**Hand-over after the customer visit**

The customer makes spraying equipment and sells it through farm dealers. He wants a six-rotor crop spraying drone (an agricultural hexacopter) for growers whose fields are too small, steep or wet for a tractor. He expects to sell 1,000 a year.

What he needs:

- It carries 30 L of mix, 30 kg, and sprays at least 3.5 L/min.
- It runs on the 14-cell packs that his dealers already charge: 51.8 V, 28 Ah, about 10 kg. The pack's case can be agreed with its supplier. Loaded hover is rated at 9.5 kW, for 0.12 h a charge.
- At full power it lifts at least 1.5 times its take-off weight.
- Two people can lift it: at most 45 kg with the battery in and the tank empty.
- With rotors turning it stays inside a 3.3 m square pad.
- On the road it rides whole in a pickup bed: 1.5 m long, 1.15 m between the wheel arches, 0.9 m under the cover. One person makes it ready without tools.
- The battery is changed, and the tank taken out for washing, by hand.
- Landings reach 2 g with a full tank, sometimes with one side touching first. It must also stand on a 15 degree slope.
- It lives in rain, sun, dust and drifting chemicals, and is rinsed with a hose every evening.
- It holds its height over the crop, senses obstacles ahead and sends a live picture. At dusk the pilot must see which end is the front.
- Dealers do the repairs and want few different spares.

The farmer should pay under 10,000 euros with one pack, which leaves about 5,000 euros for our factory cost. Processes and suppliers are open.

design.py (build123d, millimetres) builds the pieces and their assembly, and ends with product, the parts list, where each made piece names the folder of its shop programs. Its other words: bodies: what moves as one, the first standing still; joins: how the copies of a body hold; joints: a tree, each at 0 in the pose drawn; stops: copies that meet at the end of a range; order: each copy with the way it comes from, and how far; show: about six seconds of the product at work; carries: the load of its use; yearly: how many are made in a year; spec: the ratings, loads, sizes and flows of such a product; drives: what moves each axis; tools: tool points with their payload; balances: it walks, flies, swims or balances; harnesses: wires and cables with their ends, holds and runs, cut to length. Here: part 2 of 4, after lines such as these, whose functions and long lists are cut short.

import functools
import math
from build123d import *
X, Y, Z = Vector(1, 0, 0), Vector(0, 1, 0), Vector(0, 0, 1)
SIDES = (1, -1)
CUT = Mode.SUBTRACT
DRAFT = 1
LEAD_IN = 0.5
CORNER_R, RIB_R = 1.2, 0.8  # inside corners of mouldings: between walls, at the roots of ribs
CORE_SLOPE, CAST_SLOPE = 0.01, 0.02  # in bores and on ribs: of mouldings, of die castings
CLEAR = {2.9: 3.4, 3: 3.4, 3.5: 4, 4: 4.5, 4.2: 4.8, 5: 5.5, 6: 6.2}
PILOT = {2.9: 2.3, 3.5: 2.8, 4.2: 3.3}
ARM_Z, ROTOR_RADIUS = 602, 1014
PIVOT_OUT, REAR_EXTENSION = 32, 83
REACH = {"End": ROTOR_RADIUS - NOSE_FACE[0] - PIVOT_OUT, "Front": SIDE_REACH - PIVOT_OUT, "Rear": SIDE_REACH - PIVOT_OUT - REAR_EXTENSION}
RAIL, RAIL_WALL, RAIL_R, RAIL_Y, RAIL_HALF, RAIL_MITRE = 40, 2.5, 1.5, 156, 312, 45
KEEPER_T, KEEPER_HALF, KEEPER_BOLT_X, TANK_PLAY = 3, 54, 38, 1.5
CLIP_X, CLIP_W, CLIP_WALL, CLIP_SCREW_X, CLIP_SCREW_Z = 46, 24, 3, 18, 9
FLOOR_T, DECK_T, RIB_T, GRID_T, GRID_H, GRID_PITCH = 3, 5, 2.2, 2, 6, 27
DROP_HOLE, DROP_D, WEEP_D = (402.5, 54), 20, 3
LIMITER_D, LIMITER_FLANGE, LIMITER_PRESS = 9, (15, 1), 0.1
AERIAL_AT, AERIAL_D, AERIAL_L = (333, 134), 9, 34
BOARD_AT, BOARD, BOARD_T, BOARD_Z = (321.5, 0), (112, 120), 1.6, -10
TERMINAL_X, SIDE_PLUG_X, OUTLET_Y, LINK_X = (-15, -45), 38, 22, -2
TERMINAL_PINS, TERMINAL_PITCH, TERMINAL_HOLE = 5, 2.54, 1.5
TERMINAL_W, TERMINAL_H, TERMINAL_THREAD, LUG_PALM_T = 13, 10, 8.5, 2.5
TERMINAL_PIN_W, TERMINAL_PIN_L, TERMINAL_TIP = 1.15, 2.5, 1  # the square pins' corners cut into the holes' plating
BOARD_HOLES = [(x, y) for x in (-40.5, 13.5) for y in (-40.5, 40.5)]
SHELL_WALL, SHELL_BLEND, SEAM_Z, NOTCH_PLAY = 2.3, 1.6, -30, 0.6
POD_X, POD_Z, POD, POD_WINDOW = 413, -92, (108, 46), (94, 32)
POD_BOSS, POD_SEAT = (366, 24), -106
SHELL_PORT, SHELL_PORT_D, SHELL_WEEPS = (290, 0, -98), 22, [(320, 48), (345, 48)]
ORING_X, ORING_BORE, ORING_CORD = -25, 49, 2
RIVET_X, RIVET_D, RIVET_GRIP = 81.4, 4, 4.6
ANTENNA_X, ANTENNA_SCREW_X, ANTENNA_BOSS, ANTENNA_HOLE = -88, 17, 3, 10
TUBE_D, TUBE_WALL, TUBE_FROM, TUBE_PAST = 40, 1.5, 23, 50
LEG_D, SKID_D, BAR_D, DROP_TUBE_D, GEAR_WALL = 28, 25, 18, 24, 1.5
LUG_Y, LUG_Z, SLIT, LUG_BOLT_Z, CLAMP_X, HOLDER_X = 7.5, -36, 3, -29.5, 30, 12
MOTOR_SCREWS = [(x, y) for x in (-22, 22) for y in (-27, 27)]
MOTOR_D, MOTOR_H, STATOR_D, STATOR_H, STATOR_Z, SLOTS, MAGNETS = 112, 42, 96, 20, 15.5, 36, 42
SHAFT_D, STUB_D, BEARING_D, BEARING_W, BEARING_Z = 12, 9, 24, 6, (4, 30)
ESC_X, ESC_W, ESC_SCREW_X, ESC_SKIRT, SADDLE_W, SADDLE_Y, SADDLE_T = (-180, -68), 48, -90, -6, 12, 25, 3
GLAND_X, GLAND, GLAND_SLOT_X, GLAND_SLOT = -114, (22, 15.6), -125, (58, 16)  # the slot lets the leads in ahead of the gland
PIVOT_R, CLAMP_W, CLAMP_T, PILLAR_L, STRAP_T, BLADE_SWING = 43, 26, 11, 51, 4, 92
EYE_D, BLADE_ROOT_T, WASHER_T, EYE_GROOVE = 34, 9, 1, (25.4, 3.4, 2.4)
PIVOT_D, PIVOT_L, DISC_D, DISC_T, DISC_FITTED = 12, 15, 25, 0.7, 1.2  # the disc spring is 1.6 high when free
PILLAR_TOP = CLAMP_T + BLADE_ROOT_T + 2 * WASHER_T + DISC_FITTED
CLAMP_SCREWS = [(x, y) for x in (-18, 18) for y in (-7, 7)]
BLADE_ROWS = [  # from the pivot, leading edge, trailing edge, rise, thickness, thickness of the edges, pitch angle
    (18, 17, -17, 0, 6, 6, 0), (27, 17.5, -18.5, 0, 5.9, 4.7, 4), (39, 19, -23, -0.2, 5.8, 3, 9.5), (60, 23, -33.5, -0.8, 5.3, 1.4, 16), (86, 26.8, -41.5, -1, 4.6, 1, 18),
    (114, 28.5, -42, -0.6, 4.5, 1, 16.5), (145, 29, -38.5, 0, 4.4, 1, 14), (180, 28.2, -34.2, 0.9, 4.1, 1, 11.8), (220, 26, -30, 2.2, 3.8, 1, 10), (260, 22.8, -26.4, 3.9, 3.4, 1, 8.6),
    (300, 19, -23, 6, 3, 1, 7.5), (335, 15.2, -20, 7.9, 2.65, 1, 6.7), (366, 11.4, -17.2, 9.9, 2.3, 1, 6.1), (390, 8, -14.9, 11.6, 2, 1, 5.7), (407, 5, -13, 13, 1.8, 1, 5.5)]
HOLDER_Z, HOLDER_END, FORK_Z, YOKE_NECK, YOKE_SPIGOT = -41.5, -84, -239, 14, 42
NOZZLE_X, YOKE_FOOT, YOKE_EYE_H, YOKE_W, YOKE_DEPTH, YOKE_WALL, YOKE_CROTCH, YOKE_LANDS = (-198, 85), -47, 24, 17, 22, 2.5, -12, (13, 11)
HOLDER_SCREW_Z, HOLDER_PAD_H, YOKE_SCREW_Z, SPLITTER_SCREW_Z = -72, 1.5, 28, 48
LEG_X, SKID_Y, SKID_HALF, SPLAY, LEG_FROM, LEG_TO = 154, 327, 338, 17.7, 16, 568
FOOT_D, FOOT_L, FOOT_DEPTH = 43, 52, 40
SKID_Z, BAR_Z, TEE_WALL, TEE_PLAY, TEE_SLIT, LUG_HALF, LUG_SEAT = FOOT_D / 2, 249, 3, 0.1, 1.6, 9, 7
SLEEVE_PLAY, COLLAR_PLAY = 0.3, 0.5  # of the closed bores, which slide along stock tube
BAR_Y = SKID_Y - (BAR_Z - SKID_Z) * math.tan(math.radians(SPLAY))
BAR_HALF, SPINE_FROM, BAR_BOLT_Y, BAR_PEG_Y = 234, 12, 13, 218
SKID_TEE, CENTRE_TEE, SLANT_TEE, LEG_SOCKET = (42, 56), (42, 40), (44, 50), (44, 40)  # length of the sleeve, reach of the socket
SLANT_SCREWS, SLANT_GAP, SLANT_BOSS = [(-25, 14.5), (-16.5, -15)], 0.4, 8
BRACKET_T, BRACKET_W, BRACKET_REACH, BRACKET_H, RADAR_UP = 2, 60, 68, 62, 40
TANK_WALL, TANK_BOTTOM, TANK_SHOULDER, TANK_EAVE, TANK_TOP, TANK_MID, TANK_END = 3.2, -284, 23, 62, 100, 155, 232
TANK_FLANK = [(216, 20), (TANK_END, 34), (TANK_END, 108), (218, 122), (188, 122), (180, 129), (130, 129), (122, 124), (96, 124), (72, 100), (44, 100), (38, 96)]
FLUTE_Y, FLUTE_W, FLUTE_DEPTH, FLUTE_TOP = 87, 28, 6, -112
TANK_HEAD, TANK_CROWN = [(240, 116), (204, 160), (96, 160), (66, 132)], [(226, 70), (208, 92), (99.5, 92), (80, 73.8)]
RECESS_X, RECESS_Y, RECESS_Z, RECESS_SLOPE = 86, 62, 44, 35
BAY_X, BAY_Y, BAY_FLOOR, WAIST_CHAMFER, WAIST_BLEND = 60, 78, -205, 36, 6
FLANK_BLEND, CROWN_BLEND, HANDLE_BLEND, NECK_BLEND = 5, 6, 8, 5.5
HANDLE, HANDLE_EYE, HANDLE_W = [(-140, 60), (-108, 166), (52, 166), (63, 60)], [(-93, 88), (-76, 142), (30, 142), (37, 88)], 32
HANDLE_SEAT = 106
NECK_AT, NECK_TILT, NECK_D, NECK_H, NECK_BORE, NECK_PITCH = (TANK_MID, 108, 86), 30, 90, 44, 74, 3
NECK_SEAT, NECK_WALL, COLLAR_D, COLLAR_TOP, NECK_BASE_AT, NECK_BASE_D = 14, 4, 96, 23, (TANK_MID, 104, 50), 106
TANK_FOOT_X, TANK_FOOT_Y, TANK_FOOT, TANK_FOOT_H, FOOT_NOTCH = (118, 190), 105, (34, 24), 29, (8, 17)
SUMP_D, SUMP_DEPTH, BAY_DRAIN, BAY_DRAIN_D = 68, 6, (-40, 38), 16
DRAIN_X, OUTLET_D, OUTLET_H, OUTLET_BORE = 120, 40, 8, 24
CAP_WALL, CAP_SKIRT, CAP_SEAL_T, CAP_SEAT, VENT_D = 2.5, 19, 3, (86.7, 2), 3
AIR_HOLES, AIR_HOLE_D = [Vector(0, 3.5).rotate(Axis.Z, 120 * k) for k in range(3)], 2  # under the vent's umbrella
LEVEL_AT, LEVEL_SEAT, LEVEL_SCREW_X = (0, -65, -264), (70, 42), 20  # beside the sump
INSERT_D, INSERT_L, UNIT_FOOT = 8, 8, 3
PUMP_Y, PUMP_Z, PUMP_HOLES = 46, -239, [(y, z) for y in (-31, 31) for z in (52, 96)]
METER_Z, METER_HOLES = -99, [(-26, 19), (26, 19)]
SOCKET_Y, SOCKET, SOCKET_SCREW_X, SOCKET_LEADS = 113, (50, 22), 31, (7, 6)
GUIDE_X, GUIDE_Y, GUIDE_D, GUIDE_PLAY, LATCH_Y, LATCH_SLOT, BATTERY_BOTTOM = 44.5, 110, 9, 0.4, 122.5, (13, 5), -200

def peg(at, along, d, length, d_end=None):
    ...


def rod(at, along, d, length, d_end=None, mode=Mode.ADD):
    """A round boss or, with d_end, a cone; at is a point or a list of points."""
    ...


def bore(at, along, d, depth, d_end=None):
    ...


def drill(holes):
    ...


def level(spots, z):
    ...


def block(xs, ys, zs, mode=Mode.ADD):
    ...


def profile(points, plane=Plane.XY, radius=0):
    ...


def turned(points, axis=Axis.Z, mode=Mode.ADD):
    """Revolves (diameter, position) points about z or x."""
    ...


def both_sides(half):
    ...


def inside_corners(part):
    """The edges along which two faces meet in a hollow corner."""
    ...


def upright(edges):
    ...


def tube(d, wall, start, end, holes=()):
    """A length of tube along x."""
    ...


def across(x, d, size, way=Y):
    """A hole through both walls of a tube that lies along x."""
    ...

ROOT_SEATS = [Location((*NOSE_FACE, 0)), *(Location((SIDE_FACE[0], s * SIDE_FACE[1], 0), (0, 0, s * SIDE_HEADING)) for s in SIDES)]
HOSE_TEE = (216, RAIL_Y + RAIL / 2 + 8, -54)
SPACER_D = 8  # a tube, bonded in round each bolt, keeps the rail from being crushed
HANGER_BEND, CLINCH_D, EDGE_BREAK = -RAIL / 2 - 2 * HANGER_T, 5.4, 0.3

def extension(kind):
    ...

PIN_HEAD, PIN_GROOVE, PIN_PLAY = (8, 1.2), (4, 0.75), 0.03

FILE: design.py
def make_power_board():
    with BuildPart() as board:
        with BuildSketch():
            Rectangle(*BOARD)
            with Locations(*BOARD_HOLES):
                Circle(1.6, mode=CUT)
            with Locations(*[(x, 0) for x in TERMINAL_X]), GridLocations(TERMINAL_PITCH, TERMINAL_PITCH, TERMINAL_PINS, TERMINAL_PINS):
                Circle(TERMINAL_HOLE / 2, mode=CUT)
            with Locations(*both_sides([(BOARD[0] / 2 - 4.2, OUTLET_Y)])):
                Circle(1.5, mode=CUT)
        extrude(amount=BOARD_T)
    return board.part


def clamp_plan(pivot_d):
    with BuildSketch() as plan:
        SlotCenterToCenter(2 * PIVOT_R, CLAMP_W)
        with Locations(*CLAMP_SCREWS):
            Circle(CLEAR[4] / 2, mode=CUT)
        with GridLocations(2 * PIVOT_R, 0, 2, 1):
            Circle(pivot_d / 2, mode=CUT)
        Circle(STUB_D / 2, mode=CUT)
    return plan.sketch


def make_blade_clamp():
    """Centres on the motor's shaft; the pillar's ends stop the folding blades."""
    with BuildPart() as clamp:
        extrude(clamp_plan(6), PILLAR_TOP)
        for s in SIDES:
            block((s * PILLAR_L / 2, s * 2 * PIVOT_R), (-CLAMP_W, CLAMP_W), (CLAMP_T, PILLAR_TOP), CUT)
            bore((s * PIVOT_R, 0, PILLAR_TOP), -Z, PIVOT_D, PIVOT_L)  # the pivot sleeve's seat takes the blade's pull
        bore((0, 0, 0), Z, STUB_D + 2 * LEAD_IN, LEAD_IN, STUB_D)
    return clamp.part


def make_blade_strap():
    with BuildPart() as strap:
        extrude(clamp_plan(CLEAR[6]), STRAP_T)
    return strap.part


def blade_section(x, lead, trail, rise, thick, edge, angle):
    def side(way):
        points = []
        for u, full in ((0, 0), (0.1, 0.7), (0.3, 1), (0.65, 0.66), (1, 0)):
            y, camber = lead + (trail - lead) * u, (thick - edge) * 2.4 * u * (1 - u)
            points.append(Vector(x, y, rise + y * math.tan(math.radians(angle)) + camber + way * (edge + (thick - edge) * full) / 2))
        return points
    upper, lower = side(1), side(-1)
    return Wire([Edge.make_spline(upper, parameters=[0, 0.12, 0.32, 0.66, 1]), Edge.make_line(upper[-1], lower[-1]),
                 Edge.make_spline(lower[::-1], parameters=[0, 0.34, 0.68, 0.88, 1]), Edge.make_line(lower[0], upper[0])])


def blade_root():
    """A thick eye round the pivot sleeve, cored by a groove in each face"""
    (x, *_, thick, _), (d, width, depth), half = BLADE_ROWS[0], EYE_GROOVE, BLADE_ROOT_T / 2
    face = [(PIVOT_D + 0.1, half), (d - width, half), (d - width + 0.6, half - depth), (d + width - 0.6, half - depth), (d + width, half), (EYE_D - 0.6, half), (EYE_D - 0.4, thick / 2)]
    with BuildPart() as eye:
        with BuildSketch():
            Circle(EYE_D / 2)
            Rectangle(x, EYE_D, align=(Align.MIN, Align.CENTER))
            Circle(EYE_D / 2 - 2, mode=CUT)
        extrude(amount=thick / 2, both=True)
        turned(face + [(size, -z) for size, z in reversed(face)])
    return eye.part


@functools.cache
def make_ccw_blade():
    """Origin at the pivot."""
    with BuildPart() as blade:
        add(blade_root())
        add(Solid.make_loft([blade_section(*row) for row in BLADE_ROWS]))
    return blade.part


def make_cw_blade():
    with BuildPart() as blade:
        mirror(make_ccw_blade(), Plane.XZ)
    return blade.part


# ---------------------------------------------------------------- spray bar
FORK_T, HOLDER_D, CROSS_HOLE = 3.5, 29.4, 4.2


def holder_holes():
    bolts = [(Vector(s * HOLDER_X, LUG_Y + FORK_T + 0.2, LUG_BOLT_Z), -Y, CLEAR[4], 26) for s in SIDES]
    return bolts + [(Vector(0, HOLDER_D / 2 + 0.1, HOLDER_SCREW_Z), -Y, CROSS_HOLE, HOLDER_D + 3)]


def make_spray_holder(drilled=True):
    """Its fork straddles the motor mount's lugs."""
    top, depth = HOLDER_Z + 3.5, HOLDER_Z - HOLDER_END
    with BuildPart() as holder:
        with BuildSketch(Plane.XY.offset(top - 14)):
            RectangleRounded(48, 42, 8)
        extrude(amount=14, taper=DRAFT)
        with BuildSketch(Plane.XY.offset(top - 14)):
            RectangleRounded(43, 37, 5.5)
        extrude(amount=10.5, taper=DRAFT, mode=CUT)
        rod((0, 0, HOLDER_Z), -Z, HOLDER_D + 0.7, depth, HOLDER_D - 0.3)
        bore((0, 0, HOLDER_Z), -Z, DROP_TUBE_D + 0.2, depth, DROP_TUBE_D + 0.2 + 2 * depth * CORE_SLOPE)
        with BuildSketch(Plane.XY.offset(top)):
            with GridLocations(0, 2 * LUG_Y + FORK_T + 0.1, 1, 2):
                Rectangle(38, FORK_T)
        extrude(amount=14.5, taper=0.6)
        fillet(inside_corners(holder.part), CORNER_R)
        with BuildSketch(Plane((0, 0, HOLDER_Z), x_dir=X, z_dir=-Z)):  # three pads stop the tube short of the round
            with PolarLocations(DROP_TUBE_D / 2 - 1, 3, 30):
                Rectangle(4, 2.4)
        extrude(amount=HOLDER_PAD_H, taper=DRAFT)
        if drilled:
            drill(holder_holes())
    return holder.part


DROP_FROM, DROP_TO = FORK_Z + YOKE_NECK, HOLDER_Z - HOLDER_PAD_H


def drop_tube_holes():
    return [across(HOLDER_SCREW_Z, DROP_TUBE_D, CROSS_HOLE), across(FORK_Z + YOKE_SCREW_Z, DROP_TUBE_D, CROSS_HOLE, Z), across(FORK_Z + SPLITTER_SCREW_Z, DROP_TUBE_D, PILOT[3.5])]


def make_drop_tube():
    return tube(DROP_TUBE_D, GEAR_WALL, DROP_FROM, DROP_TO, drop_tube_holes())


def under_yoke(lift=0):
    """All that lies under the yoke's lower edge, raised by lift."""
    (a, b), (stem, eye) = NOZZLE_X, YOKE_LANDS
    edge = [(a - 60, YOKE_FOOT), (a + eye, YOKE_FOOT), (-stem, YOKE_CROTCH), (stem, YOKE_CROTCH), (b - eye, YOKE_FOOT), (b + 60, YOKE_FOOT)]
    with BuildPart() as room:
        extrude(profile([(x, z + lift) for x, z in edge] + [(b + 60, -120), (a - 60, -120)], Plane.XZ), 80, both=True)
    return room.part


def yoke_holes():
    return [(Vector(DROP_TUBE_D / 2 - GEAR_WALL, 0, YOKE_SCREW_Z), -X, CROSS_HOLE, DROP_TUBE_D)]


def yoke_groove(x):
    """The hollow of the channel that runs to the nozzle at x."""
    s, lift = math.copysign(1, x), Z * (YOKE_DEPTH - YOKE_WALL)
    top, foot = Vector(s * YOKE_LANDS[0], 0, YOKE_CROTCH), Vector(x - s * YOKE_LANDS[1], 0, YOKE_FOOT)
    roof = Plane(top + lift, z_dir=(foot - top).cross(Y * s))
    with BuildPart() as groove:
        with BuildSketch(Plane((x / 2, 0, YOKE_FOOT))):
            Rectangle(abs(x) - 4, YOKE_W - 2 * YOKE_WALL)
        extrude(amount=70, taper=DRAFT)
        for at, d in ((x, 17.6), (0, 22)):
            bore((at, 0, YOKE_FOOT), Z, d, 70, d + 1.6)
        fillet(upright(groove.edges()), CORNER_R + 0.3)
        split(bisect_by=roof, keep=Keep.BOTTOM)
        fillet(groove.faces().filter_by(roof).edges(), CORNER_R)
    return groove.part


def make_spray_yoke(drilled=True):
    """Two channels, open below, from the stem to the nozzles' eyes."""
    (a, b), spigot = NOZZLE_X, DROP_TUBE_D - 2 * GEAR_WALL - 0.3
    with BuildPart() as yoke:
        extrude(profile(both_sides([(a, YOKE_W / 2), (b, YOKE_W / 2)]), Plane.XY.offset(YOKE_FOOT)), 70, taper=DRAFT)
        add(under_yoke(YOKE_DEPTH), mode=Mode.INTERSECT)
        turned([(0, YOKE_CROTCH), (DROP_TUBE_D + 0.8, YOKE_CROTCH), (DROP_TUBE_D, YOKE_NECK), (spigot, YOKE_NECK), (spigot - 0.5, YOKE_SPIGOT - 1), (spigot - 2, YOKE_SPIGOT), (0, YOKE_SPIGOT)])
        for x in NOZZLE_X:
            rod((x, 0, YOKE_FOOT), Z, 20.5, YOKE_EYE_H, 19.5)
            bore((x, 0, YOKE_FOOT), Z, 12.8, YOKE_EYE_H, 12.3)
        add(under_yoke(), mode=CUT)
        add([yoke_groove(x) for x in NOZZLE_X], mode=CUT)
        bore((0, 0, YOKE_CROTCH), Z, 18, YOKE_SPIGOT - YOKE_CROTCH - 3, 12)
        corners = inside_corners(yoke.part).filter_by(GeomType.LINE, reverse=True)
        fillet(corners - corners.filter_by_position(Axis.Z, YOKE_NECK - 1, YOKE_NECK + 1), CORNER_R)  # all but the drop tube's seat
        if drilled:
            drill(yoke_holes())
    return yoke.part


# ---------------------------------------------------------------- landing gear
def lug_at(d, mouth):
    """The middle of the pinch screw of a socket whose mouth is at z = mouth."""
    return Vector(0, -d / 2 - 5.5, mouth - math.copysign(7, mouth))


def pinch_socket(d, seat, mouth):
    """Bores a socket along z from its seat to its mouth, and gives it a slit and a pinch lug."""
    lug, way = lug_at(d, mouth), Z * math.copysign(1, mouth)
    for s in SIDES:
        with BuildSketch(Plane(lug + Y * 3, x_dir=Y, z_dir=X * s)) as outline:
            SlotCenterToCenter(6, 9)
        extrude(outline.sketch, LUG_SEAT if s > 0 else LUG_HALF, taper=DRAFT)
    bore(lug + X * LUG_SEAT, X, 7.4, d, 8.4)
    bore(Z * seat, way, d + TEE_PLAY, abs(mouth - seat))
    bore(Z * mouth, -way, d + 1.6, 0.8, d)
    block((-TEE_SLIT / 2, TEE_SLIT / 2), (0, -d - 10), (mouth, seat + (mouth - seat) * 0.3), CUT)
    bore(lug, X, CLEAR[3.5], LUG_HALF)
    bore(lug, -X, PILOT[3.5], d)


def sleeve_bore(through):
    with BuildPart() as room:
        for s in SIDES:
            rod((0, 0, 0), X * s, through + SLEEVE_PLAY, through * 2, through * (1 + 4 * CORE_SLOPE) + SLEEVE_PLAY)
    return room.part


def collar_bore():
    with BuildPart() as room:
        with BuildSketch(Plane(RAIL_IN_SOCKET * Plane.YZ.location)):
            RectangleRounded(RAIL + COLLAR_PLAY, RAIL + COLLAR_PLAY, RAIL_R)
        extrude(amount=RAIL, both=True, taper=-0.55)
    return room.part


def tee(through, d, seat, size, holes):
    """A sleeve along x and a pinch socket along z."""
    length, mouth = size
    with BuildPart() as piece:
        for s in SIDES:
            rod((0, 0, 0), X * s, through + 2 * TEE_WALL + 0.3, length / 2, through + 2 * TEE_WALL - 0.2)
        turned([(0, 0), (through + 2 * TEE_WALL - 2, 0), (d + 2 * TEE_WALL, seat), (d + 2 * TEE_WALL, mouth), (0, mouth)])
        pinch_socket(d, seat, mouth)
        bore((0, 0, 0), Z, d - 6, seat, d - 3)
        add(sleeve_bore(through), mode=CUT)
        drill(holes)
    return piece.part


def skid_tee_holes():
    return [(Y * -(SKID_D / 2 + TEE_WALL + 0.15), Y, CLEAR[3.5], 6)]


def make_skid_tee(drilled=True):
    return tee(SKID_D, LEG_D, LEG_FROM, SKID_TEE, skid_tee_holes() * drilled)


def centre_tee_holes():
    return [across(s * BAR_BOLT_Y, BAR_D + 2 * TEE_WALL + 0.1, CLEAR[4]) for s in SIDES]


def make_centre_tee(drilled=True):
    return tee(BAR_D, BAR_D, SPINE_FROM, CENTRE_TEE, centre_tee_holes() * drilled)


LEG = Pos(0, SKID_Y, SKID_Z) * Rot(SPLAY, 0, 0)  # z up the leg, from the skid's axis
RAIL_IN_SOCKET = (LEG * Pos(0, 0, LEG_TO)).inverse() * Pos(0, RAIL_Y, ARM_Z)


def leg_socket_holes():
    plane = Plane(RAIL_IN_SOCKET)
    return [(plane.from_local_coords((0, RAIL / 2 + TEE_WALL, s * CLIP_SCREW_Z)), -plane.y_dir, CLEAR[4.2], 6) for s in SIDES]


def make_leg_socket(drilled=True):
    """A collar round the rail, on which the tank's shoulder rests; origin at the leg's upper end."""
    length, mouth = LEG_SOCKET
    middle = Plane(RAIL_IN_SOCKET * Plane.YZ.location)
    guide = RAIL_Y - max(y for _, y in TANK_FLANK) - TANK_PLAY
    with BuildPart() as socket:
        with BuildSketch(middle) as collar:
            Rectangle(RAIL + 2 * TEE_WALL, RAIL + 2 * TEE_WALL)
            fillet(collar.vertices().sort_by_distance((-RAIL, -RAIL))[1:], TEE_WALL)  # the fourth corner backs the socket's root
            with Locations((2 - guide, -8), (2 - guide, 8)):  # two ribs guide the tank
                Rectangle(4, 2.4)
            fillet(collar.vertices().group_by(Axis.X)[1].sort_by(Axis.Y)[1:-1], RIB_R)
        extrude(amount=length / 2, both=True, taper=0.6)
        turned([(0, -mouth), (LEG_D + 2 * TEE_WALL, -mouth), (LEG_D + 2 * TEE_WALL, 8), (LEG_D - 3, 28), (0, 28)])
        fillet(inside_corners(socket.part), CORNER_R)
        pinch_socket(LEG_D, 0, -mouth)
        turned([(0, 0), (LEG_D - 2.4, 0), (LEG_D - 2.8, 10), (LEG_D - 9, 28), (0, 28)], mode=CUT)
        add(collar_bore(), mode=CUT)
        if drilled:
            drill(leg_socket_holes())
    return socket.part


def slant_seats(more=0):
    up, (length, reach) = Plane(LEG).z_dir, SLANT_TEE
    return [peg(up * (-length / 2), up, LEG_D + more, length), peg((0, 0, 0), -Y, BAR_D + more, reach)]


def slant_tee(side, hole):
    """Half of the clamp that joins a crossbar to a leg; its pegs enter both tubes."""
    with BuildPart() as half:
        add(slant_seats(2 * TEE_WALL))
        for y, z in SLANT_SCREWS:
            rod((0, y, z), X * side, 11.4, SLANT_BOSS, 11)
            bore((side * SLANT_BOSS, y, z), X * side, 7.2, 10, 7.8)
            bore((0, y, z), X * side, hole, SLANT_BOSS)
        add(slant_seats(), mode=CUT)
        rod([X * (side * (LEG_D / 2 + 1)), (side * (BAR_D / 2 + 1), BAR_PEG_Y - BAR_Y, 0)], X * -side, 3.9, 3.4, 3.7)
        split(bisect_by=Plane(X * (side * SLANT_GAP), z_dir=X * side))
    return half.part


def make_slant_tee_cap():
    return slant_tee(1, CLEAR[3.5])


def make_slant_tee_body():
    return slant_tee(-1, PILOT[3.5])


def leg_holes():
    return [across((BAR_Z - SKID_Z) / math.cos(math.radians(SPLAY)), LEG_D, 4, Z)]


def make_leg():
    return tube(LEG_D, GEAR_WALL, LEG_FROM, LEG_TO, leg_holes())


def skid_holes():
    return [(Vector(s * LEG_X, -SKID_D / 2, 0), Y, PILOT[3.5], 5) for s in SIDES]


def make_skid():
    return tube(SKID_D, GEAR_WALL, -SKID_HALF, SKID_HALF, skid_holes())


def crossbar_holes():
    return [across(s * BAR_BOLT_Y, BAR_D, CLEAR[4], Z) for s in SIDES] + [across(s * BAR_PEG_Y, BAR_D, 4) for s in SIDES]


def make_crossbar():
    return tube(BAR_D, GEAR_WALL, -BAR_HALF, BAR_HALF, crossbar_holes())


def make_spine():
    return tube(BAR_D, GEAR_WALL, SPINE_FROM - LEG_X, LEG_X - SPINE_FROM)


FOOT_BORE = SKID_D - 0.8  # stretched by 3 % on the skid


def make_foot():
    """Origin at the skid's end."""
    tip = FOOT_L - FOOT_DEPTH
    with BuildPart() as foot:
        turned([(0, 0), (FOOT_BORE, 0), (FOOT_BORE, 1 - FOOT_DEPTH), (SKID_D + 1, -FOOT_DEPTH), (SKID_D + 5, -FOOT_DEPTH), (FOOT_D, tip - 11), (FOOT_D, tip - 6), (FOOT_D - 3, tip - 2.5), (FOOT_D - 10, tip), (0, tip)], Axis.X)
    return foot.part


RADAR_HOLES = [(s * 22, RADAR_UP + 8) for s in SIDES]


def make_radar_bracket():
    """Origin under the crossbar, on the bracket's underside; x points forward."""
    t = BRACKET_T
    with BuildPart() as bracket:
        with BuildSketch(Plane.XZ) as section:
            Polygon((-20, 0), (BRACKET_REACH, 0), (BRACKET_REACH, BRACKET_H), (BRACKET_REACH - t, BRACKET_H), (BRACKET_REACH - t, t), (-20, t), align=None)
            fillet(section.vertices().sort_by_distance((BRACKET_REACH, 0))[0], 2 * t)
            fillet(section.vertices().sort_by_distance((BRACKET_REACH - t, t))[0], t)
        extrude(amount=BRACKET_W / 2, both=True)
        for s, (y, z) in zip(SIDES, RADAR_HOLES):
            bore((0, s * BAR_BOLT_Y, 0), Z, CLEAR[4], t)
            bore((BRACKET_REACH, y, z), -X, CLEAR[4], t)
    return bracket.part


# ---------------------------------------------------------------- tank
NECK = Pos(NECK_AT) * Rot(-NECK_TILT, 0, 0)


LOBES = [Rot(0, 0, 180), Location()]  # front, rear
WAIST_HALF = TANK_HEAD[-1][0]
LEVEL_INSERTS = [Vector(LEVEL_AT) + X * (s * LEVEL_SCREW_X) for s in SIDES]
OUTLET_AT, DRAIN_AT = Vector(0, 0, TANK_BOTTOM - SUMP_DEPTH), Vector(DRAIN_X, 0, TANK_BOTTOM)


def handle_body(keep):
    """The handle's arch, or the plinth under it."""
    with BuildPart() as handle:
        extrude(profile(HANDLE, Plane.YZ.offset(TANK_MID), 18), HANDLE_W / 2, both=True)
        if keep == Keep.TOP:
            extrude(profile(HANDLE_EYE, Plane.YZ.offset(TANK_MID), 6), HANDLE_W, both=True, mode=CUT)
        fillet(handle.faces().filter_by(Axis.X).edges(), HANDLE_BLEND)
        split(bisect_by=Plane.XY.offset(HANDLE_SEAT), keep=keep)
    return handle.part


def make_tank_handle():
    """Hollow, and hot-plate welded to its plinth: the tank's mould has only two halves"""
    with BuildPart() as handle:
        add(handle_body(Keep.TOP))
        add(handle.solid().offset_3d([], -TANK_WALL), mode=CUT)
    return handle.part


@functools.cache
def tank_body():
    """The tank's outside."""
    with BuildPart() as boss:  # the neck's boss spreads downward, so that it draws
        with BuildSketch(Plane(NECK).offset(NECK_SEAT)):
            Circle(COLLAR_D / 2)
        with BuildSketch(Plane(NECK_BASE_AT)):
            Circle(NECK_BASE_D / 2)
        loft(ruled=True)
        fillet(boss.faces().filter_by(GeomType.PLANE).sort_by(Axis.Z)[-1].edges(), NECK_BLEND)
    with BuildPart() as recess:  # room for the hand that lifts the battery
        with BuildSketch(Plane.XY.offset(TANK_SHOULDER)):
            RectangleRounded(2 * RECESS_X, 2 * RECESS_Y, FLANK_BLEND)
        extrude(amount=TANK_TOP)
        split(bisect_by=Plane((RECESS_X, 0, RECESS_Z), z_dir=Z.rotate(Axis.Y, -RECESS_SLOPE)))
    with BuildPart() as head:
        ConvexPolyhedron([(x, y, z) for plan, z in ((TANK_HEAD, TANK_SHOULDER), (TANK_HEAD, TANK_EAVE), (TANK_CROWN, TANK_TOP)) for x, y in both_sides(plan)])
        fillet([edge for edge in head.edges() if edge.center().Z > TANK_SHOULDER + 1 or edge.center().X > WAIST_HALF + 1], CROWN_BLEND)
        add(recess.part, mode=CUT)
        add([handle_body(Keep.BOTTOM), boss.part])
    with BuildPart() as bay:
        block((-BAY_X, BAY_X), (-BAY_Y, BAY_Y), (BAY_FLOOR, TANK_TOP))
        fillet(bay.edges(), FLANK_BLEND)
    with BuildPart() as waist:  # it narrows to a keel
        edge = TANK_FLANK[-1][1]
        extrude(profile([(edge - WAIST_CHAMFER - 20, TANK_BOTTOM - 20), (edge + 20, TANK_BOTTOM - 20), (edge + 20, TANK_BOTTOM + WAIST_CHAMFER + 20)], Plane.YZ), BAY_X, both=True)
        fillet([waist.edges().group_by(Axis.X)[end].sort_by(SortBy.LENGTH)[-1] for end in (0, -1)], WAIST_BLEND)
    with BuildPart() as flutes:
        with BuildSketch(Plane.YZ.offset(TANK_END - FLUTE_DEPTH)):
            with Locations((FLUTE_Y, TANK_BOTTOM), (-FLUTE_Y, TANK_BOTTOM)):
                RectangleRounded(FLUTE_W, 2 * (FLUTE_TOP - TANK_BOTTOM), 10)
        extrude(amount=2 * FLUTE_DEPTH)
        fillet(flutes.edges().group_by(Axis.X)[0], HANDLE_BLEND)
    with BuildPart() as shelf:  # the level sensor looks up through it
        (_, y, z), (length, width) = LEVEL_AT, LEVEL_SEAT
        block((-length / 2, length / 2), (y + width / 2, y - 2 * width), (TANK_BOTTOM - 20, z))
        fillet(shelf.edges(), HANDLE_BLEND)
    with BuildPart() as foot:
        with BuildSketch(Plane((0, 0, TANK_BOTTOM), x_dir=X, z_dir=-Z)):
            RectangleRounded(*TANK_FOOT, HANDLE_BLEND)
        extrude(amount=TANK_FOOT_H, taper=DRAFT)
        fillet(foot.edges().group_by(Axis.Z)[0], CROWN_BLEND)
        with BuildSketch(Plane((0, 0, TANK_BOTTOM - TANK_FOOT_H), x_dir=Z, z_dir=Y)):
            SlotOverall(2 * FOOT_NOTCH[1], FOOT_NOTCH[0])
        extrude(amount=TANK_FOOT[1], both=True, mode=CUT)
    with BuildPart() as tank:
        extrude(profile(both_sides(TANK_FLANK + [(-x, y) for x, y in reversed(TANK_FLANK)]), Plane.XY.offset(TANK_BOTTOM), FLANK_BLEND), TANK_SHOULDER - TANK_BOTTOM)
        add([lobe * flutes.part for lobe in LOBES], mode=CUT)
        fillet(tank.edges().group_by(Axis.Z)[0], FLANK_BLEND - 0.5)
        block((-WAIST_HALF, WAIST_HALF), (-RAIL_Y, RAIL_Y), (RAIL / 2, TANK_SHOULDER), CUT)
        add([head.part, head.part.rotate(Axis.Z, 180, transform=True)])
        add([bay.part, *(lobe * waist.part for lobe in LOBES)], mode=CUT)
        add([lobe * Pos(x, s * TANK_FOOT_Y) * foot.part for lobe in LOBES for x in TANK_FOOT_X for s in SIDES])
        rod(OUTLET_AT, Z, SUMP_D - SUMP_DEPTH, SUMP_DEPTH, SUMP_D)
        half = (BAY_FLOOR - TANK_BOTTOM) / 2
        for s in SIDES:  # a well through the keel drains the battery's bay
            bore((*BAY_DRAIN, BAY_FLOOR - half), Z * s, BAY_DRAIN_D - 3, half, BAY_DRAIN_D)
        add(shelf.part, mode=CUT)
        bore(LEVEL_INSERTS, Z, INSERT_D, INSERT_L - 1)
        bore([at + Z * (INSERT_L - 1) for at in LEVEL_INSERTS], Z, INSERT_D, 2.5, INSERT_D - 5)
    return tank.part


@functools.cache
def tank_room():
    return tank_body().solid().offset_3d([], -TANK_WALL)


def tank_holes():
    return [(at, Z, OUTLET_BORE, 14) for at in (OUTLET_AT, DRAIN_AT)]


def make_tank():
    with BuildPart() as tank:
        add(tank_body())
        add(tank_room(), mode=CUT)
        for neck in (Plane(lobe * NECK) for lobe in LOBES):
            bore(neck.origin + neck.z_dir * NECK_SEAT, -neck.z_dir, NECK_BORE, 2 * TANK_WALL)
        drill(tank_holes())
    return tank.part

def make_filler_neck(machined=True):
    """Its collar is spin-welded on a boss of the tank; its spigot finds the opening."""
    inside = NECK_D - 2 * NECK_WALL
    outside = [(NECK_D, COLLAR_TOP), (NECK_D, NECK_H - 1), (NECK_D - 2, NECK_H)] if machined else [(NECK_D + 0.3, NECK_H)]
    with BuildPart() as neck:
        turned([(inside, NECK_H), (inside - 0.6, NECK_SEAT + 3), (NECK_BORE - 5, NECK_SEAT + 2), (NECK_BORE - 5.2, NECK_SEAT - 3), (NECK_BORE - 0.8, NECK_SEAT - 3), (NECK_BORE - 0.2, NECK_SEAT),
                (COLLAR_D, NECK_SEAT), (COLLAR_D, NECK_SEAT + 2.5), (NECK_D + 1.2, NECK_SEAT + 3.5), (NECK_D + 0.8, COLLAR_TOP), *outside])
    return neck.part


CAP_GRIP_H = 8


def make_filler_cap(machined=True):
    """Origin on its seal; three hollow spokes make the grip."""
    outside, (core, seat) = NECK_D + 2 * CAP_WALL, CAP_SEAT
    inside = [(core, 0), (core, -seat), (NECK_D, -seat), (NECK_D, 0.75 - CAP_SKIRT)] if machined else [(core, 0), (core + 0.3, 2.25 - CAP_SKIRT)]

    def spokes(wall):
        half, tip = 9 - wall, NECK_BORE / 2 + 2 - wall
        arm = [(half / math.tan(math.radians(60)), -half), (tip, -half), (tip, half)]
        return profile([tuple(Vector(p).rotate(Axis.Z, a))[:2] for a in (90, 210, 330) for p in arm], Plane.XY.offset(CAP_WALL - wall))
    with BuildPart() as cap:
        turned([(0, 0), *inside, (NECK_D + 1.5, -CAP_SKIRT), (outside + 4, -CAP_SKIRT), (outside + 4, 2.5 - CAP_SKIRT), (outside + 1, 3.5 - CAP_SKIRT),
                (outside, CAP_WALL - 1.5), (outside - 3, CAP_WALL), (0, CAP_WALL)])
        with BuildSketch(Plane.XY.offset(2.5 - CAP_SKIRT)):  # a pair of ribs runs down from each spoke
            for s in SIDES:
                with PolarLocations(outside / 2 + 0.4, 3, 90 + s * 9):
                    Rectangle(3, 2.6)
        extrude(amount=CAP_SKIRT - 2, taper=DRAFT)
        extrude(spokes(0), CAP_GRIP_H, taper=10)
        extrude(spokes(CAP_WALL), CAP_GRIP_H, taper=10, mode=CUT)
        bore((0, 0, 0), Z, VENT_D, 20)
        bore(AIR_HOLES, Z, AIR_HOLE_D, 20)
    return cap.part


def ring(outside, inside, thickness):
    with BuildPart() as piece:
        turned([(inside, 0), (outside, 0), (outside, thickness), (inside, thickness)])
    return piece.part


def make_cap_seal():
    """Closed-cell EPDM sponge, which a hand squeezes by 30 %"""
    return ring(CAP_SEAT[0] + 0.8, NECK_BORE + 2, CAP_SEAL_T)


# ---------------------------------------------------------------- standard parts
def make_screw(standard, flange=0):
    kind, size = standard.split()
    d, length = (float(n) for n in size.lstrip("M").split("x"))
    head, high = {"TAPPING": (1.9 * d, 0.83 * d), "ISO7380": (min(1.9 * d, 10.5), 0.55 * d), "ISO4762": (1.5 * d + 1, d)}[kind]
    tip = [(0.2 * d, -length), (d, 0.8 * d - length)] if kind == "TAPPING" else [(0.8 * d, -length), (d, 0.1 * d - length)]
    crown = [(head, high - 0.4), (head - 0.8, high)] if kind == "ISO4762" else [(head, 0.3 * high), (0.86 * head, 0.7 * high), (0.55 * head, high)]
    with BuildPart() as screw:
        turned([(0, -length), *tip, (d, 0), (head, 0), *crown, (0, high)])
        if flange:
            rod((0, 0, 0), Z, flange, 0.2 * d)
        with BuildSketch(Plane.XY.offset(high)):
            RegularPolygon(0.38 * d, 6)
        extrude(amount=-0.55 * high, mode=CUT)
    return screw.part


def make_rivet():
    dome = [(0, 2.4), (2.8, 2.2), (5, 1.5), (6.4, 0.6), (7, 0), (RIVET_D, 0)]
    with BuildPart() as rivet:
        turned(dome + [(d, -RIVET_GRIP - z) for d, z in reversed(dome)])
    return rivet.part


def make_lock_nut(d, flange=0):
    flats, body, high = {4: (7, 3.2, 5), 5: (8, 4.7, 6.2)}[d]
    with BuildPart() as nut:
        with BuildSketch():
            RegularPolygon(flats / 2, 6, major_radius=False)
        extrude(amount=body)
        rod((0, 0, body), Z, flats - 0.5, high - body, flats - 1.5)
        if flange:
            rod((0, 0, 0), Z, flange, 1)
        bore((0, 0, 0), Z, d, high)
    return nut.part


def make_e_clip():
    with BuildPart() as clip:
        add(ring(9, PIN_GROOVE[0], 0.7))
        block((0, 5), (-1.65, 1.65), (0, 1), CUT)
    return clip.part


def make_rail_spacer():
    return ring(SPACER_D, 5.3, RAIL - RAIL_WALL)


def make_limiter():
    """Lines a bolt's hole in the hub's floor, so that the bolt clamps metal and its pull is spread on the nylon"""
    flange, t = LIMITER_FLANGE
    with BuildPart() as limiter:
        turned([(CLEAR[5], -t), (flange, -t), (flange, 0), (LIMITER_D, 0), (LIMITER_D, FLOOR_T), (CLEAR[5], FLOOR_T)])
    return limiter.part


def make_clinch_nut():
    with BuildPart() as nut:
        turned([(4, -0.9), (CLINCH_D, -0.9), (CLINCH_D, 0), (7.9, 0), (7.9, 2), (4, 2)])
    return nut.part


def make_power_terminal():
    """Pressed into the power board; a tubular lug 25-8 lies on its top face"""
    with BuildPart() as terminal:
        with BuildSketch():
            Rectangle(TERMINAL_W, TERMINAL_W)
        extrude(amount=-TERMINAL_H)
        with BuildSketch(Plane.XY.offset(-TERMINAL_H)):
            with GridLocations(TERMINAL_PITCH, TERMINAL_PITCH, TERMINAL_PINS, TERMINAL_PINS):
                Rectangle(TERMINAL_PIN_W, TERMINAL_PIN_W)
        extrude(amount=-TERMINAL_PIN_L)
        extrude(terminal.faces().group_by(Axis.Z)[0], amount=TERMINAL_TIP, taper=20)
        bore((0, 0, 0), -Z, 8, TERMINAL_THREAD)
    return terminal.part


def make_disc_spring():
    """As fitted: 0.4 down, with 480 N"""
    inside = PIVOT_D + 0.2
    with BuildPart() as spring:
        turned([(DISC_D, 0), (DISC_D, DISC_T), (inside, DISC_FITTED), (inside, DISC_FITTED - DISC_T)])
    return spring.part


def make_grommet():
    lip, inside = SHELL_PORT_D + 5, SHELL_PORT_D - 4
    with BuildPart() as grommet:
        turned([(inside, 1.5), (lip - 2, 1.5), (lip, 0), (SHELL_PORT_D, 0), (SHELL_PORT_D, -SHELL_WALL), (lip, -SHELL_WALL), (lip - 2, -SHELL_WALL - 1.5), (inside, -SHELL_WALL - 1.5)])
    return grommet.part


def make_insert():
    with BuildPart() as insert:
        turned([(4, 0), (INSERT_D, 0), (INSERT_D, 1 - INSERT_L), (INSERT_D - 2, -INSERT_L), (0, -INSERT_L), (0, 1.5 - INSERT_L), (4, 1.5 - INSERT_L)])
    return insert.part


def make_o_ring():
    with BuildPart() as seal:
        Torus((ORING_BORE + ORING_CORD) / 2, ORING_CORD / 2)
    return seal.part


# ---------------------------------------------------------------- bought units
TOWER_D, BELL_LID, PHASE_Z = 32, 3, 7


def make_motor_base():
    (low, high), top = BEARING_Z, BEARING_Z[1] + BEARING_W
    with BuildPart() as base:
        turned([(BEARING_D, 0), (MOTOR_D - 10, 0), (MOTOR_D - 4, 3), (MOTOR_D - 4, STATOR_Z - 1), (MOTOR_D - 8, STATOR_Z - 1), (MOTOR_D - 8, 3), (TOWER_D, 3), (TOWER_D, top),
                (BEARING_D, top), (BEARING_D, high), (BEARING_D - 3, high), (BEARING_D - 3, low + BEARING_W), (BEARING_D, low + BEARING_W)])
        with BuildSketch():  # cooling air enters between the spokes
            Circle(MOTOR_D / 2 - 9)
            Circle(TOWER_D / 2 + 6, mode=CUT)
            for x, y, width in [(1, 0, 6), (0, 1, 6), *((x, y, 11) for x, y in MOTOR_SCREWS[:2])]:
                Rectangle(MOTOR_D, width, rotation=math.degrees(math.atan2(y, x)), mode=CUT)
        extrude(amount=3, mode=CUT)
        rod(level(MOTOR_SCREWS, 1), Z, 9, 9)
        bore(level(MOTOR_SCREWS, 0), Z, 4, 10)
    return base.part


def make_motor_stator():
    with BuildPart() as stator:
        pitch = 360 / SLOTS
        tooth = [(35, -1.6), (STATOR_D / 2 - 1.5, -1.6), (STATOR_D / 2 - 0.2, -3.2), (STATOR_D / 2 - 0.2, 3.2), (STATOR_D / 2 - 1.5, 1.6), (35, 1.6)]
        with BuildSketch(Plane.XY.offset(STATOR_Z)):
            Polygon(*[Vector(p).rotate(Axis.Z, k * pitch) for k in range(SLOTS) for p in tooth], align=None)
            Circle(TOWER_D / 2, mode=CUT)
            with PolarLocations(25, 8):
                Circle(7, mode=CUT)
        extrude(amount=STATOR_H)
        bore((0, 0, STATOR_Z + STATOR_H), -Z, 66, 4)
    return stator.part


def make_motor_winding():
    """The coil ends on one face of the stator"""
    with BuildPart() as winding:
        coil = [(37, -2.9), (46, -3.2), (46, 3.2), (37, 2.9)]
        with BuildSketch():
            Polygon(*[Vector(p).rotate(Axis.Z, k * 360 / SLOTS) for k in range(SLOTS) for p in coil], align=None)
            Circle(34, mode=CUT)
        extrude(amount=2.5)
    return winding.part


def make_motor_bell():
    with BuildPart() as bell:
        lid = MOTOR_H - BELL_LID
        turned([(0, 1), (SHAFT_D, 1), (SHAFT_D, BEARING_Z[0] - 1), (SHAFT_D - 1, BEARING_Z[0] - 1), (SHAFT_D - 1, BEARING_Z[0]), (SHAFT_D, BEARING_Z[0]), (SHAFT_D, BEARING_Z[1] + BEARING_W),
                (SHAFT_D + 3, BEARING_Z[1] + BEARING_W), (SHAFT_D + 3, lid), (STATOR_D + 9, lid), (STATOR_D + 9, STATOR_Z + 0.5), (MOTOR_D, STATOR_Z + 0.5), (MOTOR_D, lid - 2),
                (MOTOR_D - 3, lid - 2), (MOTOR_D - 3, lid + 1), (MOTOR_D, lid + 1), (MOTOR_D - 1, MOTOR_H), (STUB_D - 0.05, MOTOR_H), (STUB_D - 0.05, MOTOR_H + 12), (STUB_D - 2, MOTOR_H + 13), (0, MOTOR_H + 13)])
        with BuildSketch(Plane.XY.offset(lid - 2)):  # the vanes of the cooling slots under the lid
            with PolarLocations(MOTOR_D / 2 - 1.3, 10):
                Rectangle(2, 4)
        extrude(amount=3)
        rod(level(CLAMP_SCREWS, lid), -Z, 6, 5)
        bore(level(CLAMP_SCREWS, MOTOR_H), -Z, 4, 8)
    return bell.part


def make_motor_magnets():
    with BuildPart() as magnets:
        inside = STATOR_D / 2 + 0.7
        pole = [(inside + 3, -3), (inside, -3), (inside, 3), (inside + 3, 3)]
        with BuildSketch(Plane.XY.offset(STATOR_Z + 0.5)):
            Circle((STATOR_D + 9) / 2)
            Polygon(*[Vector(p).rotate(Axis.Z, k * 360 / MAGNETS) for k in range(MAGNETS) for p in pole], align=None, mode=CUT)
        extrude(amount=STATOR_H)
    return magnets.part


GLAND_Z = 7
SADDLE_SCREWS = both_sides([(ESC_X[0] + SADDLE_W / 2, SADDLE_Y)])


def make_speed_controller():
    """Rides on the tube; its gland reaches inside, where the leads run."""
    (a, b), half = ESC_X, ESC_W / 2
    with BuildPart() as unit:
        extrude(profile([(-half, 4), (half, 4), (half, 37), (half - 6, 45), (6 - half, 45), (-half, 37)], Plane.YZ.offset(a)), b - a)
        block((a, b), (-half, half), (ESC_SKIRT, 4))
        block((a, a + SADDLE_W), (-SADDLE_Y - 4, SADDLE_Y + 4), (ESC_SKIRT, 4))
        bore(level(SADDLE_SCREWS, ESC_SKIRT), Z, PILOT[2.9], 8)
        with BuildSketch(Plane((a + 26, 0, 45))):
            RectangleRounded(40, 32, 4)
        extrude(amount=7, taper=12)
        with BuildSketch(Plane((b - 31, 0, 45))):  # cooling fins
            with GridLocations(0, 6, 1, 5):
                Rectangle(62, 3)
        extrude(amount=-3, mode=CUT)
        bore((a, 0, 0), X, TUBE_D, b - a)
        block((a, b), (-TUBE_D / 2, TUBE_D / 2), (ESC_SKIRT, 0), CUT)
        with BuildSketch(Plane((GLAND_X, 0, 0))):
            RectangleRounded(*GLAND, 2)
        extrude(amount=TUBE_D / 2 + 4)
        drill([across(ESC_SCREW_X, ESC_W, CLEAR[3.5])])
    return unit.part


def make_controller_saddle():
    """Closes the controller's inboard end round the tube."""
    with BuildPart() as saddle:
        rod(X * ESC_X[0], X, TUBE_D + 4, SADDLE_W)
        block((ESC_X[0], ESC_X[0] + SADDLE_W), (-SADDLE_Y - 4, SADDLE_Y + 4), (ESC_SKIRT - SADDLE_T, ESC_SKIRT))
        bore(X * ESC_X[0], X, TUBE_D, SADDLE_W)
        split(bisect_by=Plane.XY.offset(ESC_SKIRT), keep=Keep.BOTTOM)
        bore(level(SADDLE_SCREWS, ESC_SKIRT), -Z, CLEAR[2.9], SADDLE_T)
    return saddle.part


NOZZLE_L, NOZZLE_STEM, NOZZLE_CAP_H = 79, YOKE_EYE_H + 6, 13


def make_nozzle():
    """Origin under the yoke's eye; the drip-stop valve points along x."""
    with BuildPart() as nozzle:
        turned([(4, NOZZLE_STEM), (12, NOZZLE_STEM), (12, 0), (21, 0), (21, -4), (17, -5), (17, -16), (21, -17), (21, -20), (17, -21), (17, -50), (27, -55), (28, -72), (22, -75), (10, -75),
                (8, -NOZZLE_L), (1.2, -NOZZLE_L), (1.2, -76), (4, -74)])
        with BuildPart(mode=Mode.PRIVATE) as valve:
            turned([(0, 4), (14, 4), (24, 13), (31, 14), (31, 27), (24, 31), (14, 32), (12, 42), (0, 42)], Axis.X)
        add(Pos(0, 0, -33) * valve.part)
        for s in SIDES:  # wings of the bayonet cap
            block((-2, 2), (s * 12, s * 19), (-73, -63))
    return nozzle.part


def make_nozzle_connector():
    with BuildPart() as connector:
        with BuildSketch():
            RegularPolygon(9, 6)
        extrude(amount=8)
        rod((0, 0, 8), Z, 12, NOZZLE_CAP_H - 8)
        bore((0, 0, 0), Z, 12, 7)
        bore((0, 0, 0), Z, 4, NOZZLE_CAP_H)
    return connector.part


SPLITTER_X = -11
SPLITTER_IN, SPLITTER_OUT = (SPLITTER_X, 0, 14), [(SPLITTER_X, s * 7, -36) for s in SIDES]


def make_splitter():
    """Push-in Y; origin where its lug bears on the drop tube."""
    with BuildPart() as fitting:
        rod(SPLITTER_IN, -Z, 12, 30)
        block((SPLITTER_X - 5, SPLITTER_X + 5), (-9, 9), (-20, -12))
        rod(SPLITTER_OUT, Z, 12, 21)
        block((SPLITTER_X, 0), (-4, 4), (6, 12))
        block((-4, 0), (-4, 4), (6, SPLITTER_LUG + 5))
        bore((0, 0, SPLITTER_LUG), -X, CLEAR[3.5], 5)
        bore(SPLITTER_IN, -Z, 4, 32)
        bore(SPLITTER_OUT, Z, 4, 20)
        bore((SPLITTER_X, -7, -17), Y, 3.5, 14)
    return fitting.part


SPLITTER_LUG, TEE_PORT = 20, 19


def make_hose_tee():
    """Push-in tee on a hanger; its run lies along x and its branch points down."""
    top = -CLIP_SCREW_Z - HOSE_TEE[2]
    with BuildPart() as fitting:
        rod(X * -TEE_PORT, X, 12, 2 * TEE_PORT)
        rod(Z * 3, -Z, 14, TEE_PORT + 3)
        block((-6, 6), (-8, -5), (0, top + 6))
        bore((0, 0, top), -Y, CLEAR[4.2], 10)
        bore(X * -TEE_PORT, X, 4, 2 * TEE_PORT)
        bore((0, 0, 0), -Z, 5, TEE_PORT)
    return fitting.part


HOSE_D, HOSE_CLIP_T, HOSE_CLIP_DROP = 6, 1, 12


def make_hose_clip():
    """Origin under its screw; the hose runs along x."""
    with BuildPart() as clip:
        block((-5, 5), (0, HOSE_CLIP_T), (-HOSE_CLIP_DROP, 5))
        eye = (-5, HOSE_D / 2 + HOSE_CLIP_T, -HOSE_CLIP_DROP)
        rod(eye, X, HOSE_D + 2 * HOSE_CLIP_T, 10)
        bore(eye, X, HOSE_D, 10)
        bore((0, 0, 0), Y, CLEAR[4.2], HOSE_CLIP_T)
    return clip.part


UNIT_HOLE = 5
PUMP_IN, PUMP_OUT, PUMP_SOCKET = (26, 0, -12), [(26, s * 34, 34) for s in SIDES], (51, 0, 62)


def make_pump():
    """Stands on the hanger, head down; it has an outlet to each side, of which one is plugged"""
    with BuildPart() as pump:
        block((0, UNIT_FOOT), (-38, 38), (44, 104))
        block((0, 10), (-12, 12), (44, 104))
        rod((26, 0, 40), Z, 45, 71)
        rod(PUMP_SOCKET, -X, 11, 5)
        with BuildSketch(Plane((26, 0, 4))):
            RectangleRounded(48, 50, 8)
        extrude(amount=38)
        rod(PUMP_IN, Z, 18, 18)
        rod((26, -34, 16), Y, 12, 68)
        rod(PUMP_OUT, -Z, 14, 26)
        bore(PUMP_IN, Z, 8, 30)
        bore(PUMP_OUT, -Z, 5, 19)
        bore((26, -34, 16), Y, 4.5, 68)
        bore([(0, y, z) for y, z in PUMP_HOLES], X, UNIT_HOLE, UNIT_FOOT)
    return pump.part


def make_port_plug():
    with BuildPart() as plug:
        turned([(0, -14), (4, -14), (5, -13), (5, 0), (12, 0), (12, 3), (0, 3)])
    return plug.part


METER_IN, METER_OUT = [(26, s * (PUMP_Y - 34), -18) for s in SIDES], [(14, s * 42, 0) for s in SIDES]


def make_flow_meter():
    with BuildPart() as meter:
        block((0, UNIT_FOOT), (-32, 32), (-11, 25))
        block((0, 34), (-30, 30), (-11, 11))
        rod(METER_IN, Z, 14, 8)
        rod(METER_OUT[1], Y, 14, 2 * METER_OUT[0][1])
        for s, (x, y, z), out in zip(SIDES, METER_IN, METER_OUT):
            drill([((x, y, z), Z, 5, 20), (out, -Y * s, 5, 32), ((out[0], y, 0), X, 4.5, x - out[0])])
        bore([(0, y, z) for y, z in METER_HOLES], X, UNIT_HOLE, UNIT_FOOT)
    return meter.part


def make_level_sensor():
    with BuildPart() as sensor:
        with BuildSketch(Plane.YZ):
            SlotOverall(52, 14, rotation=90)
            with GridLocations(0, 2 * LEVEL_SCREW_X, 1, 2):
                Circle(UNIT_HOLE / 2, mode=CUT)
        extrude(amount=UNIT_FOOT)
        rod((0, 0, 0), X, 26, 10, 24)
    return sensor.part


OUTLET_CAP_D, NIPPLE_D, NIPPLE_L, COUPLING_L = 50, 11, 14, 32
OUTLET_PORTS = [(27, s * 11, -7) for s in SIDES]


def make_outlet_fitting():
    with BuildPart() as fitting:
        turned([(OUTLET_BORE, 0), (OUTLET_D + 14, 0), (OUTLET_D + 14, -1.5), (OUTLET_D, -1.5), (OUTLET_D, -OUTLET_H), (OUTLET_BORE, -OUTLET_H)])
    return fitting.part


def make_outlet_cap():
    """Origin on the outlet's rim; the mesh thimble stands in the sump. Each nipple shuts when its coupling is taken off"""
    with BuildPart() as cap:
        turned([(0, -14), (OUTLET_CAP_D - 2, -14), (OUTLET_CAP_D, -13), (OUTLET_CAP_D, OUTLET_H - 2), (OUTLET_D, OUTLET_H - 2), (OUTLET_D, 0), (22, 0), (21, 18), (19, 18), (20, -2), (42, -2), (42, -12), (0, -12)])
        for port_at in map(Vector, OUTLET_PORTS):
            rod(port_at - X * 9, X, NIPPLE_D, NIPPLE_L + 9)
            add(Plane(port_at + X * 3, z_dir=X) * ring(NIPPLE_D + 1, NIPPLE_D - 1.2, 2), mode=CUT)
            bore(port_at + X * NIPPLE_L, -X, 7.5, NIPPLE_L + 14)
    return cap.part


def make_hose_coupling():
    """Stays on its hose; the thumb latch on top frees it from the nipple"""
    bore_d = NIPPLE_D + 0.1
    with BuildPart() as coupling:
        turned([(bore_d, 0), (18, 0), (18, COUPLING_L - 1), (16, COUPLING_L), (8, COUPLING_L), (8, NIPPLE_L), (bore_d, NIPPLE_L), (bore_d, 4.9), (NIPPLE_D - 1, 4.9), (bore_d, 3.2)], Axis.X)
        block((1, 10), (-5, 5), (7, 11.5))
    return coupling.part


def make_drain_cap():
    with BuildPart() as cap:
        turned([(0, -8), (OUTLET_CAP_D - 4, -8), (OUTLET_CAP_D, -6), (OUTLET_CAP_D, OUTLET_H - 2), (OUTLET_D, OUTLET_H - 2), (OUTLET_D, 0), (OUTLET_BORE, 0), (OUTLET_BORE, -5), (0, -5)])
    return cap.part


def make_cap_vent():
    with BuildPart() as vent:
        turned([(0, -1.6), (5, -1.4), (11, -0.4), (11, 0), (VENT_D, 0), (VENT_D, CAP_WALL), (VENT_D + 1.2, CAP_WALL), (VENT_D - 1, CAP_WALL + 1.5), (0, CAP_WALL + 1.5)])
    return vent.part


KEEPER_TOP, SOCKET_FLANGE, PLUG, PLUG_END = RAIL / 2 + KEEPER_T, 5, (38, 12), 10
SOCKET_SCREWS = [(s * SOCKET_SCREW_X, 0, KEEPER_TOP) for s in SIDES]


def make_battery():
    """Hangs on the keepers, clear of the bay's floor. Four tapered pins find their holes before the plug meets its socket;
    a paddle at each end frees two latches. Its ledges lie over the tank's waist and keep the tank down."""
    under, top, (x, y) = KEEPER_TOP + 10, 52, (BAY_X - 2.5, BAY_Y - 2.5)
    with BuildPart() as pack:
        block((-x, x), (-y, y), (BATTERY_BOTTOM, under))
        chamfer(pack.edges().filter_by(Axis.Z) + pack.edges().group_by(Axis.Z)[0], 5)
        with BuildSketch(Plane.XY.offset(under)):
            RectangleRounded(2 * GUIDE_X + 14, 2 * (SOCKET_Y + 13), 3)
        extrude(amount=top - under)
        chamfer(pack.edges().group_by(Axis.Z)[-1], 3)
        block((-34, 34), (-TANK_FLANK[-1][1], TANK_FLANK[-1][1]), (KEEPER_TOP - 1, under))
        edge = LATCH_Y + LATCH_SLOT[1] / 2
        barb = [(edge - 2, under), (edge - 0.4, under), (edge - 0.4, RAIL / 2 - 0.4), (edge + 1.6, RAIL / 2 - 0.4), (edge - 1, 11), (edge - 2, 11)]
        for s in SIDES:
            block((s * 11, s * 34), (-55, 55), (top - 18, top), CUT)  # finger wells beside the handle
            block((-18, 18), (s * (SOCKET_Y + 5), s * (SOCKET_Y + 14)), (under + 4, under + 13), CUT)
            for t in SIDES:  # rests, pins and latches
                rod((t * GUIDE_X, s * GUIDE_Y, KEEPER_TOP), Z, 14, under - KEEPER_TOP)
                rod((t * GUIDE_X, s * GUIDE_Y, KEEPER_TOP), -Z, GUIDE_D, 20)
                rod((t * GUIDE_X, s * GUIDE_Y, KEEPER_TOP - 20), -Z, GUIDE_D, 12, 1)
                extrude(profile([(s * y, z) for y, z in barb], Plane.YZ.offset(t * GUIDE_X)), LATCH_SLOT[0] / 2 - 1, both=True)
        with BuildSketch(Plane((0, -SOCKET_Y, PLUG_END))):
            Rectangle(*PLUG)
        extrude(amount=under - PLUG_END)
        with BuildSketch(Plane((0, -88, top))):  # charge gauge and button
            with GridLocations(0, 16, 1, 2):
                RectangleRounded(30, 10, 2)
        extrude(amount=-1.5, mode=CUT)
    return pack.part


def make_battery_socket():
    mouth = KEEPER_TOP + SOCKET_FLANGE
    with BuildPart() as socket:
        with BuildSketch(Plane.XY.offset(-RAIL / 2)):
            RectangleRounded(*SOCKET, 2)
        extrude(amount=KEEPER_TOP + RAIL / 2)
        with BuildSketch(Plane.XY.offset(KEEPER_TOP)):
            RectangleRounded(2 * SOCKET_SCREW_X + 11, SOCKET[1] + 2, 4)
        extrude(amount=SOCKET_FLANGE)
        bore(SOCKET_SCREWS, Z, 4, SOCKET_FLANGE)
        for more, depth, taper in ((1, mouth - PLUG_END + 3, 0), (4, 2.5, 30)):  # the plug's room and its lead-in
            with BuildSketch(Plane((0, 0, mouth), x_dir=X, z_dir=-Z)):
                Rectangle(PLUG[0] + more, PLUG[1] + more)
            extrude(amount=depth, taper=taper, mode=CUT)
        bore((0, 0, -RAIL / 2), Z, WEEP_D, RAIL)
    return socket.part


MODULES = {  # on the deck: middle, then length, width and height
    "Flight controller": ((388, 0), (48, 72, 19)), "Power unit": ((316, -77), (54, 30, 15)), "CAN hub": ((316, 77), (52, 30, 13)),
    "Receiver": ((279, 0), (24, 70, 14)), "Satellite module": ((388, 0), (48, 60, 16))}


def make_module(name):
    length, width, height = MODULES[name][1]
    with BuildPart() as case:
        with BuildSketch():
            RectangleRounded(length, width, 3)
        extrude(amount=height)
        chamfer(case.edges().group_by(Axis.Z)[-1], 1.2)
    return case.part


POD_DEPTH = 30


def make_pod_unit(lenses):
    """Looks out of a lower shell's window; origin in the middle of its face."""
    back, seat = POD_BOSS[0] - POD_X, POD_SEAT - POD_Z
    with BuildPart() as unit:
        with BuildSketch(Plane.YZ.offset(2)):
            SlotOverall(POD_WINDOW[0] - 0.6, POD_WINDOW[1] - 0.6)
        extrude(amount=-10)
        block((-POD_DEPTH, -4), (-30, 30), (seat, 13))
        block((back - 5, -4), (-30, 30), (seat, seat + 2))
        bore([(back, s * POD_BOSS[1], seat) for s in SIDES], Z, CLEAR[2.9], 2)
        for y, d in lenses:
            bore((2, y, 0), -X, d, 3, d - 4)
            rod((-1, y, 0), X, d - 7, 2.5, d - 10)
    return unit.part


RADAR, GROUND_RADAR = (26, 70, 64), (66, 76, 20)


def make_obstacle_radar():
    with BuildPart() as radar:
        with BuildSketch(Plane.YZ):
            RectangleRounded(*RADAR[1:], 9)
        extrude(amount=RADAR[0])
        fillet(radar.edges().group_by(Axis.X)[-1], 4)
        bore([(0, y, z - RADAR_UP) for y, z in RADAR_HOLES], X, 4, 10)
    return radar.part


def make_terrain_radar():
    with BuildPart() as radar:
        with BuildSketch():
            RectangleRounded(*GROUND_RADAR[:2], 8)
        extrude(amount=-GROUND_RADAR[2])
        fillet(radar.edges().group_by(Axis.Z)[0], 4)
        bore([(0, s * BAR_BOLT_Y, 0) for s in SIDES], -Z, 4, 12)
    return radar.part


def make_antenna():
    with BuildPart() as post:
        with BuildSketch():
            SlotCenterToCenter(2 * ANTENNA_SCREW_X, 12)
            with GridLocations(2 * ANTENNA_SCREW_X, 0, 2, 1):
                Circle(CLEAR[2.9] / 2, mode=CUT)
        extrude(amount=3)
        turned([(0, -4), (ANTENNA_HOLE - 0.4, -4), (ANTENNA_HOLE - 0.4, 0), (19, 0), (19, 0.3 - ANTENNA_BOSS), (26, 0.3 - ANTENNA_BOSS), (26, 9), (22, 11), (22, 41), (23, 42), (23, 45), (21, 46), (0, 46)])
    return post.part


def make_aerial():
    """Snaps through the hub's floor and points down inside the plastic shell, clear of deck and tank"""
    with BuildPart() as aerial:
        turned([(0, -AERIAL_L), (AERIAL_D - 4, -AERIAL_L), (AERIAL_D - 1, 2 - AERIAL_L), (AERIAL_D - 0.4, -FLOOR_T - 4), (AERIAL_D + 0.9, -FLOOR_T - 0.1), (AERIAL_D, -FLOOR_T - 0.1), (AERIAL_D, 0), (13, 0), (13, 1.5), (0, 1.5)])
    return aerial.part


# ---------------------------------------------------------------- where each copy stands, in the order of assembly
PLACES, BODIES, JOINS, JOINTS, STOPS, DRIVES = {}, {"frame": []}, [], [], [], []
CENTRE = Pos(0, 0, ARM_Z)
FRONT, REAR = HUBS = [CENTRE * Rot(0, 0, 180), CENTRE]
HALVES = [Rot(0, 0, 180), Location()]  # left, right
ARMS = [  # counterclockwise from the nose: name, kind, seat on its hub, roll of the hinge
    ("nose", "End", FRONT * ROOT_SEATS[0], 0), ("front left", "Front", FRONT * ROOT_SEATS[1], 90), ("rear left", "Rear", REAR * ROOT_SEATS[2], -90),
    ("tail", "End", REAR * ROOT_SEATS[0], 0), ("rear right", "Rear", REAR * ROOT_SEATS[1], 90), ("front right", "Front", FRONT * ROOT_SEATS[2], -90)]
PROPELLER_HEADING = (89, 147, 34, 90, 144, 32)
ARM_AT = {name: seat * Pos(PIVOT_OUT + extension(kind), 0, 0) for name, kind, seat, roll in ARMS}
MOTOR_AT = {name: ARM_AT[name] * Pos(REACH[kind], 0, 0) for name, kind, seat, roll in ARMS}
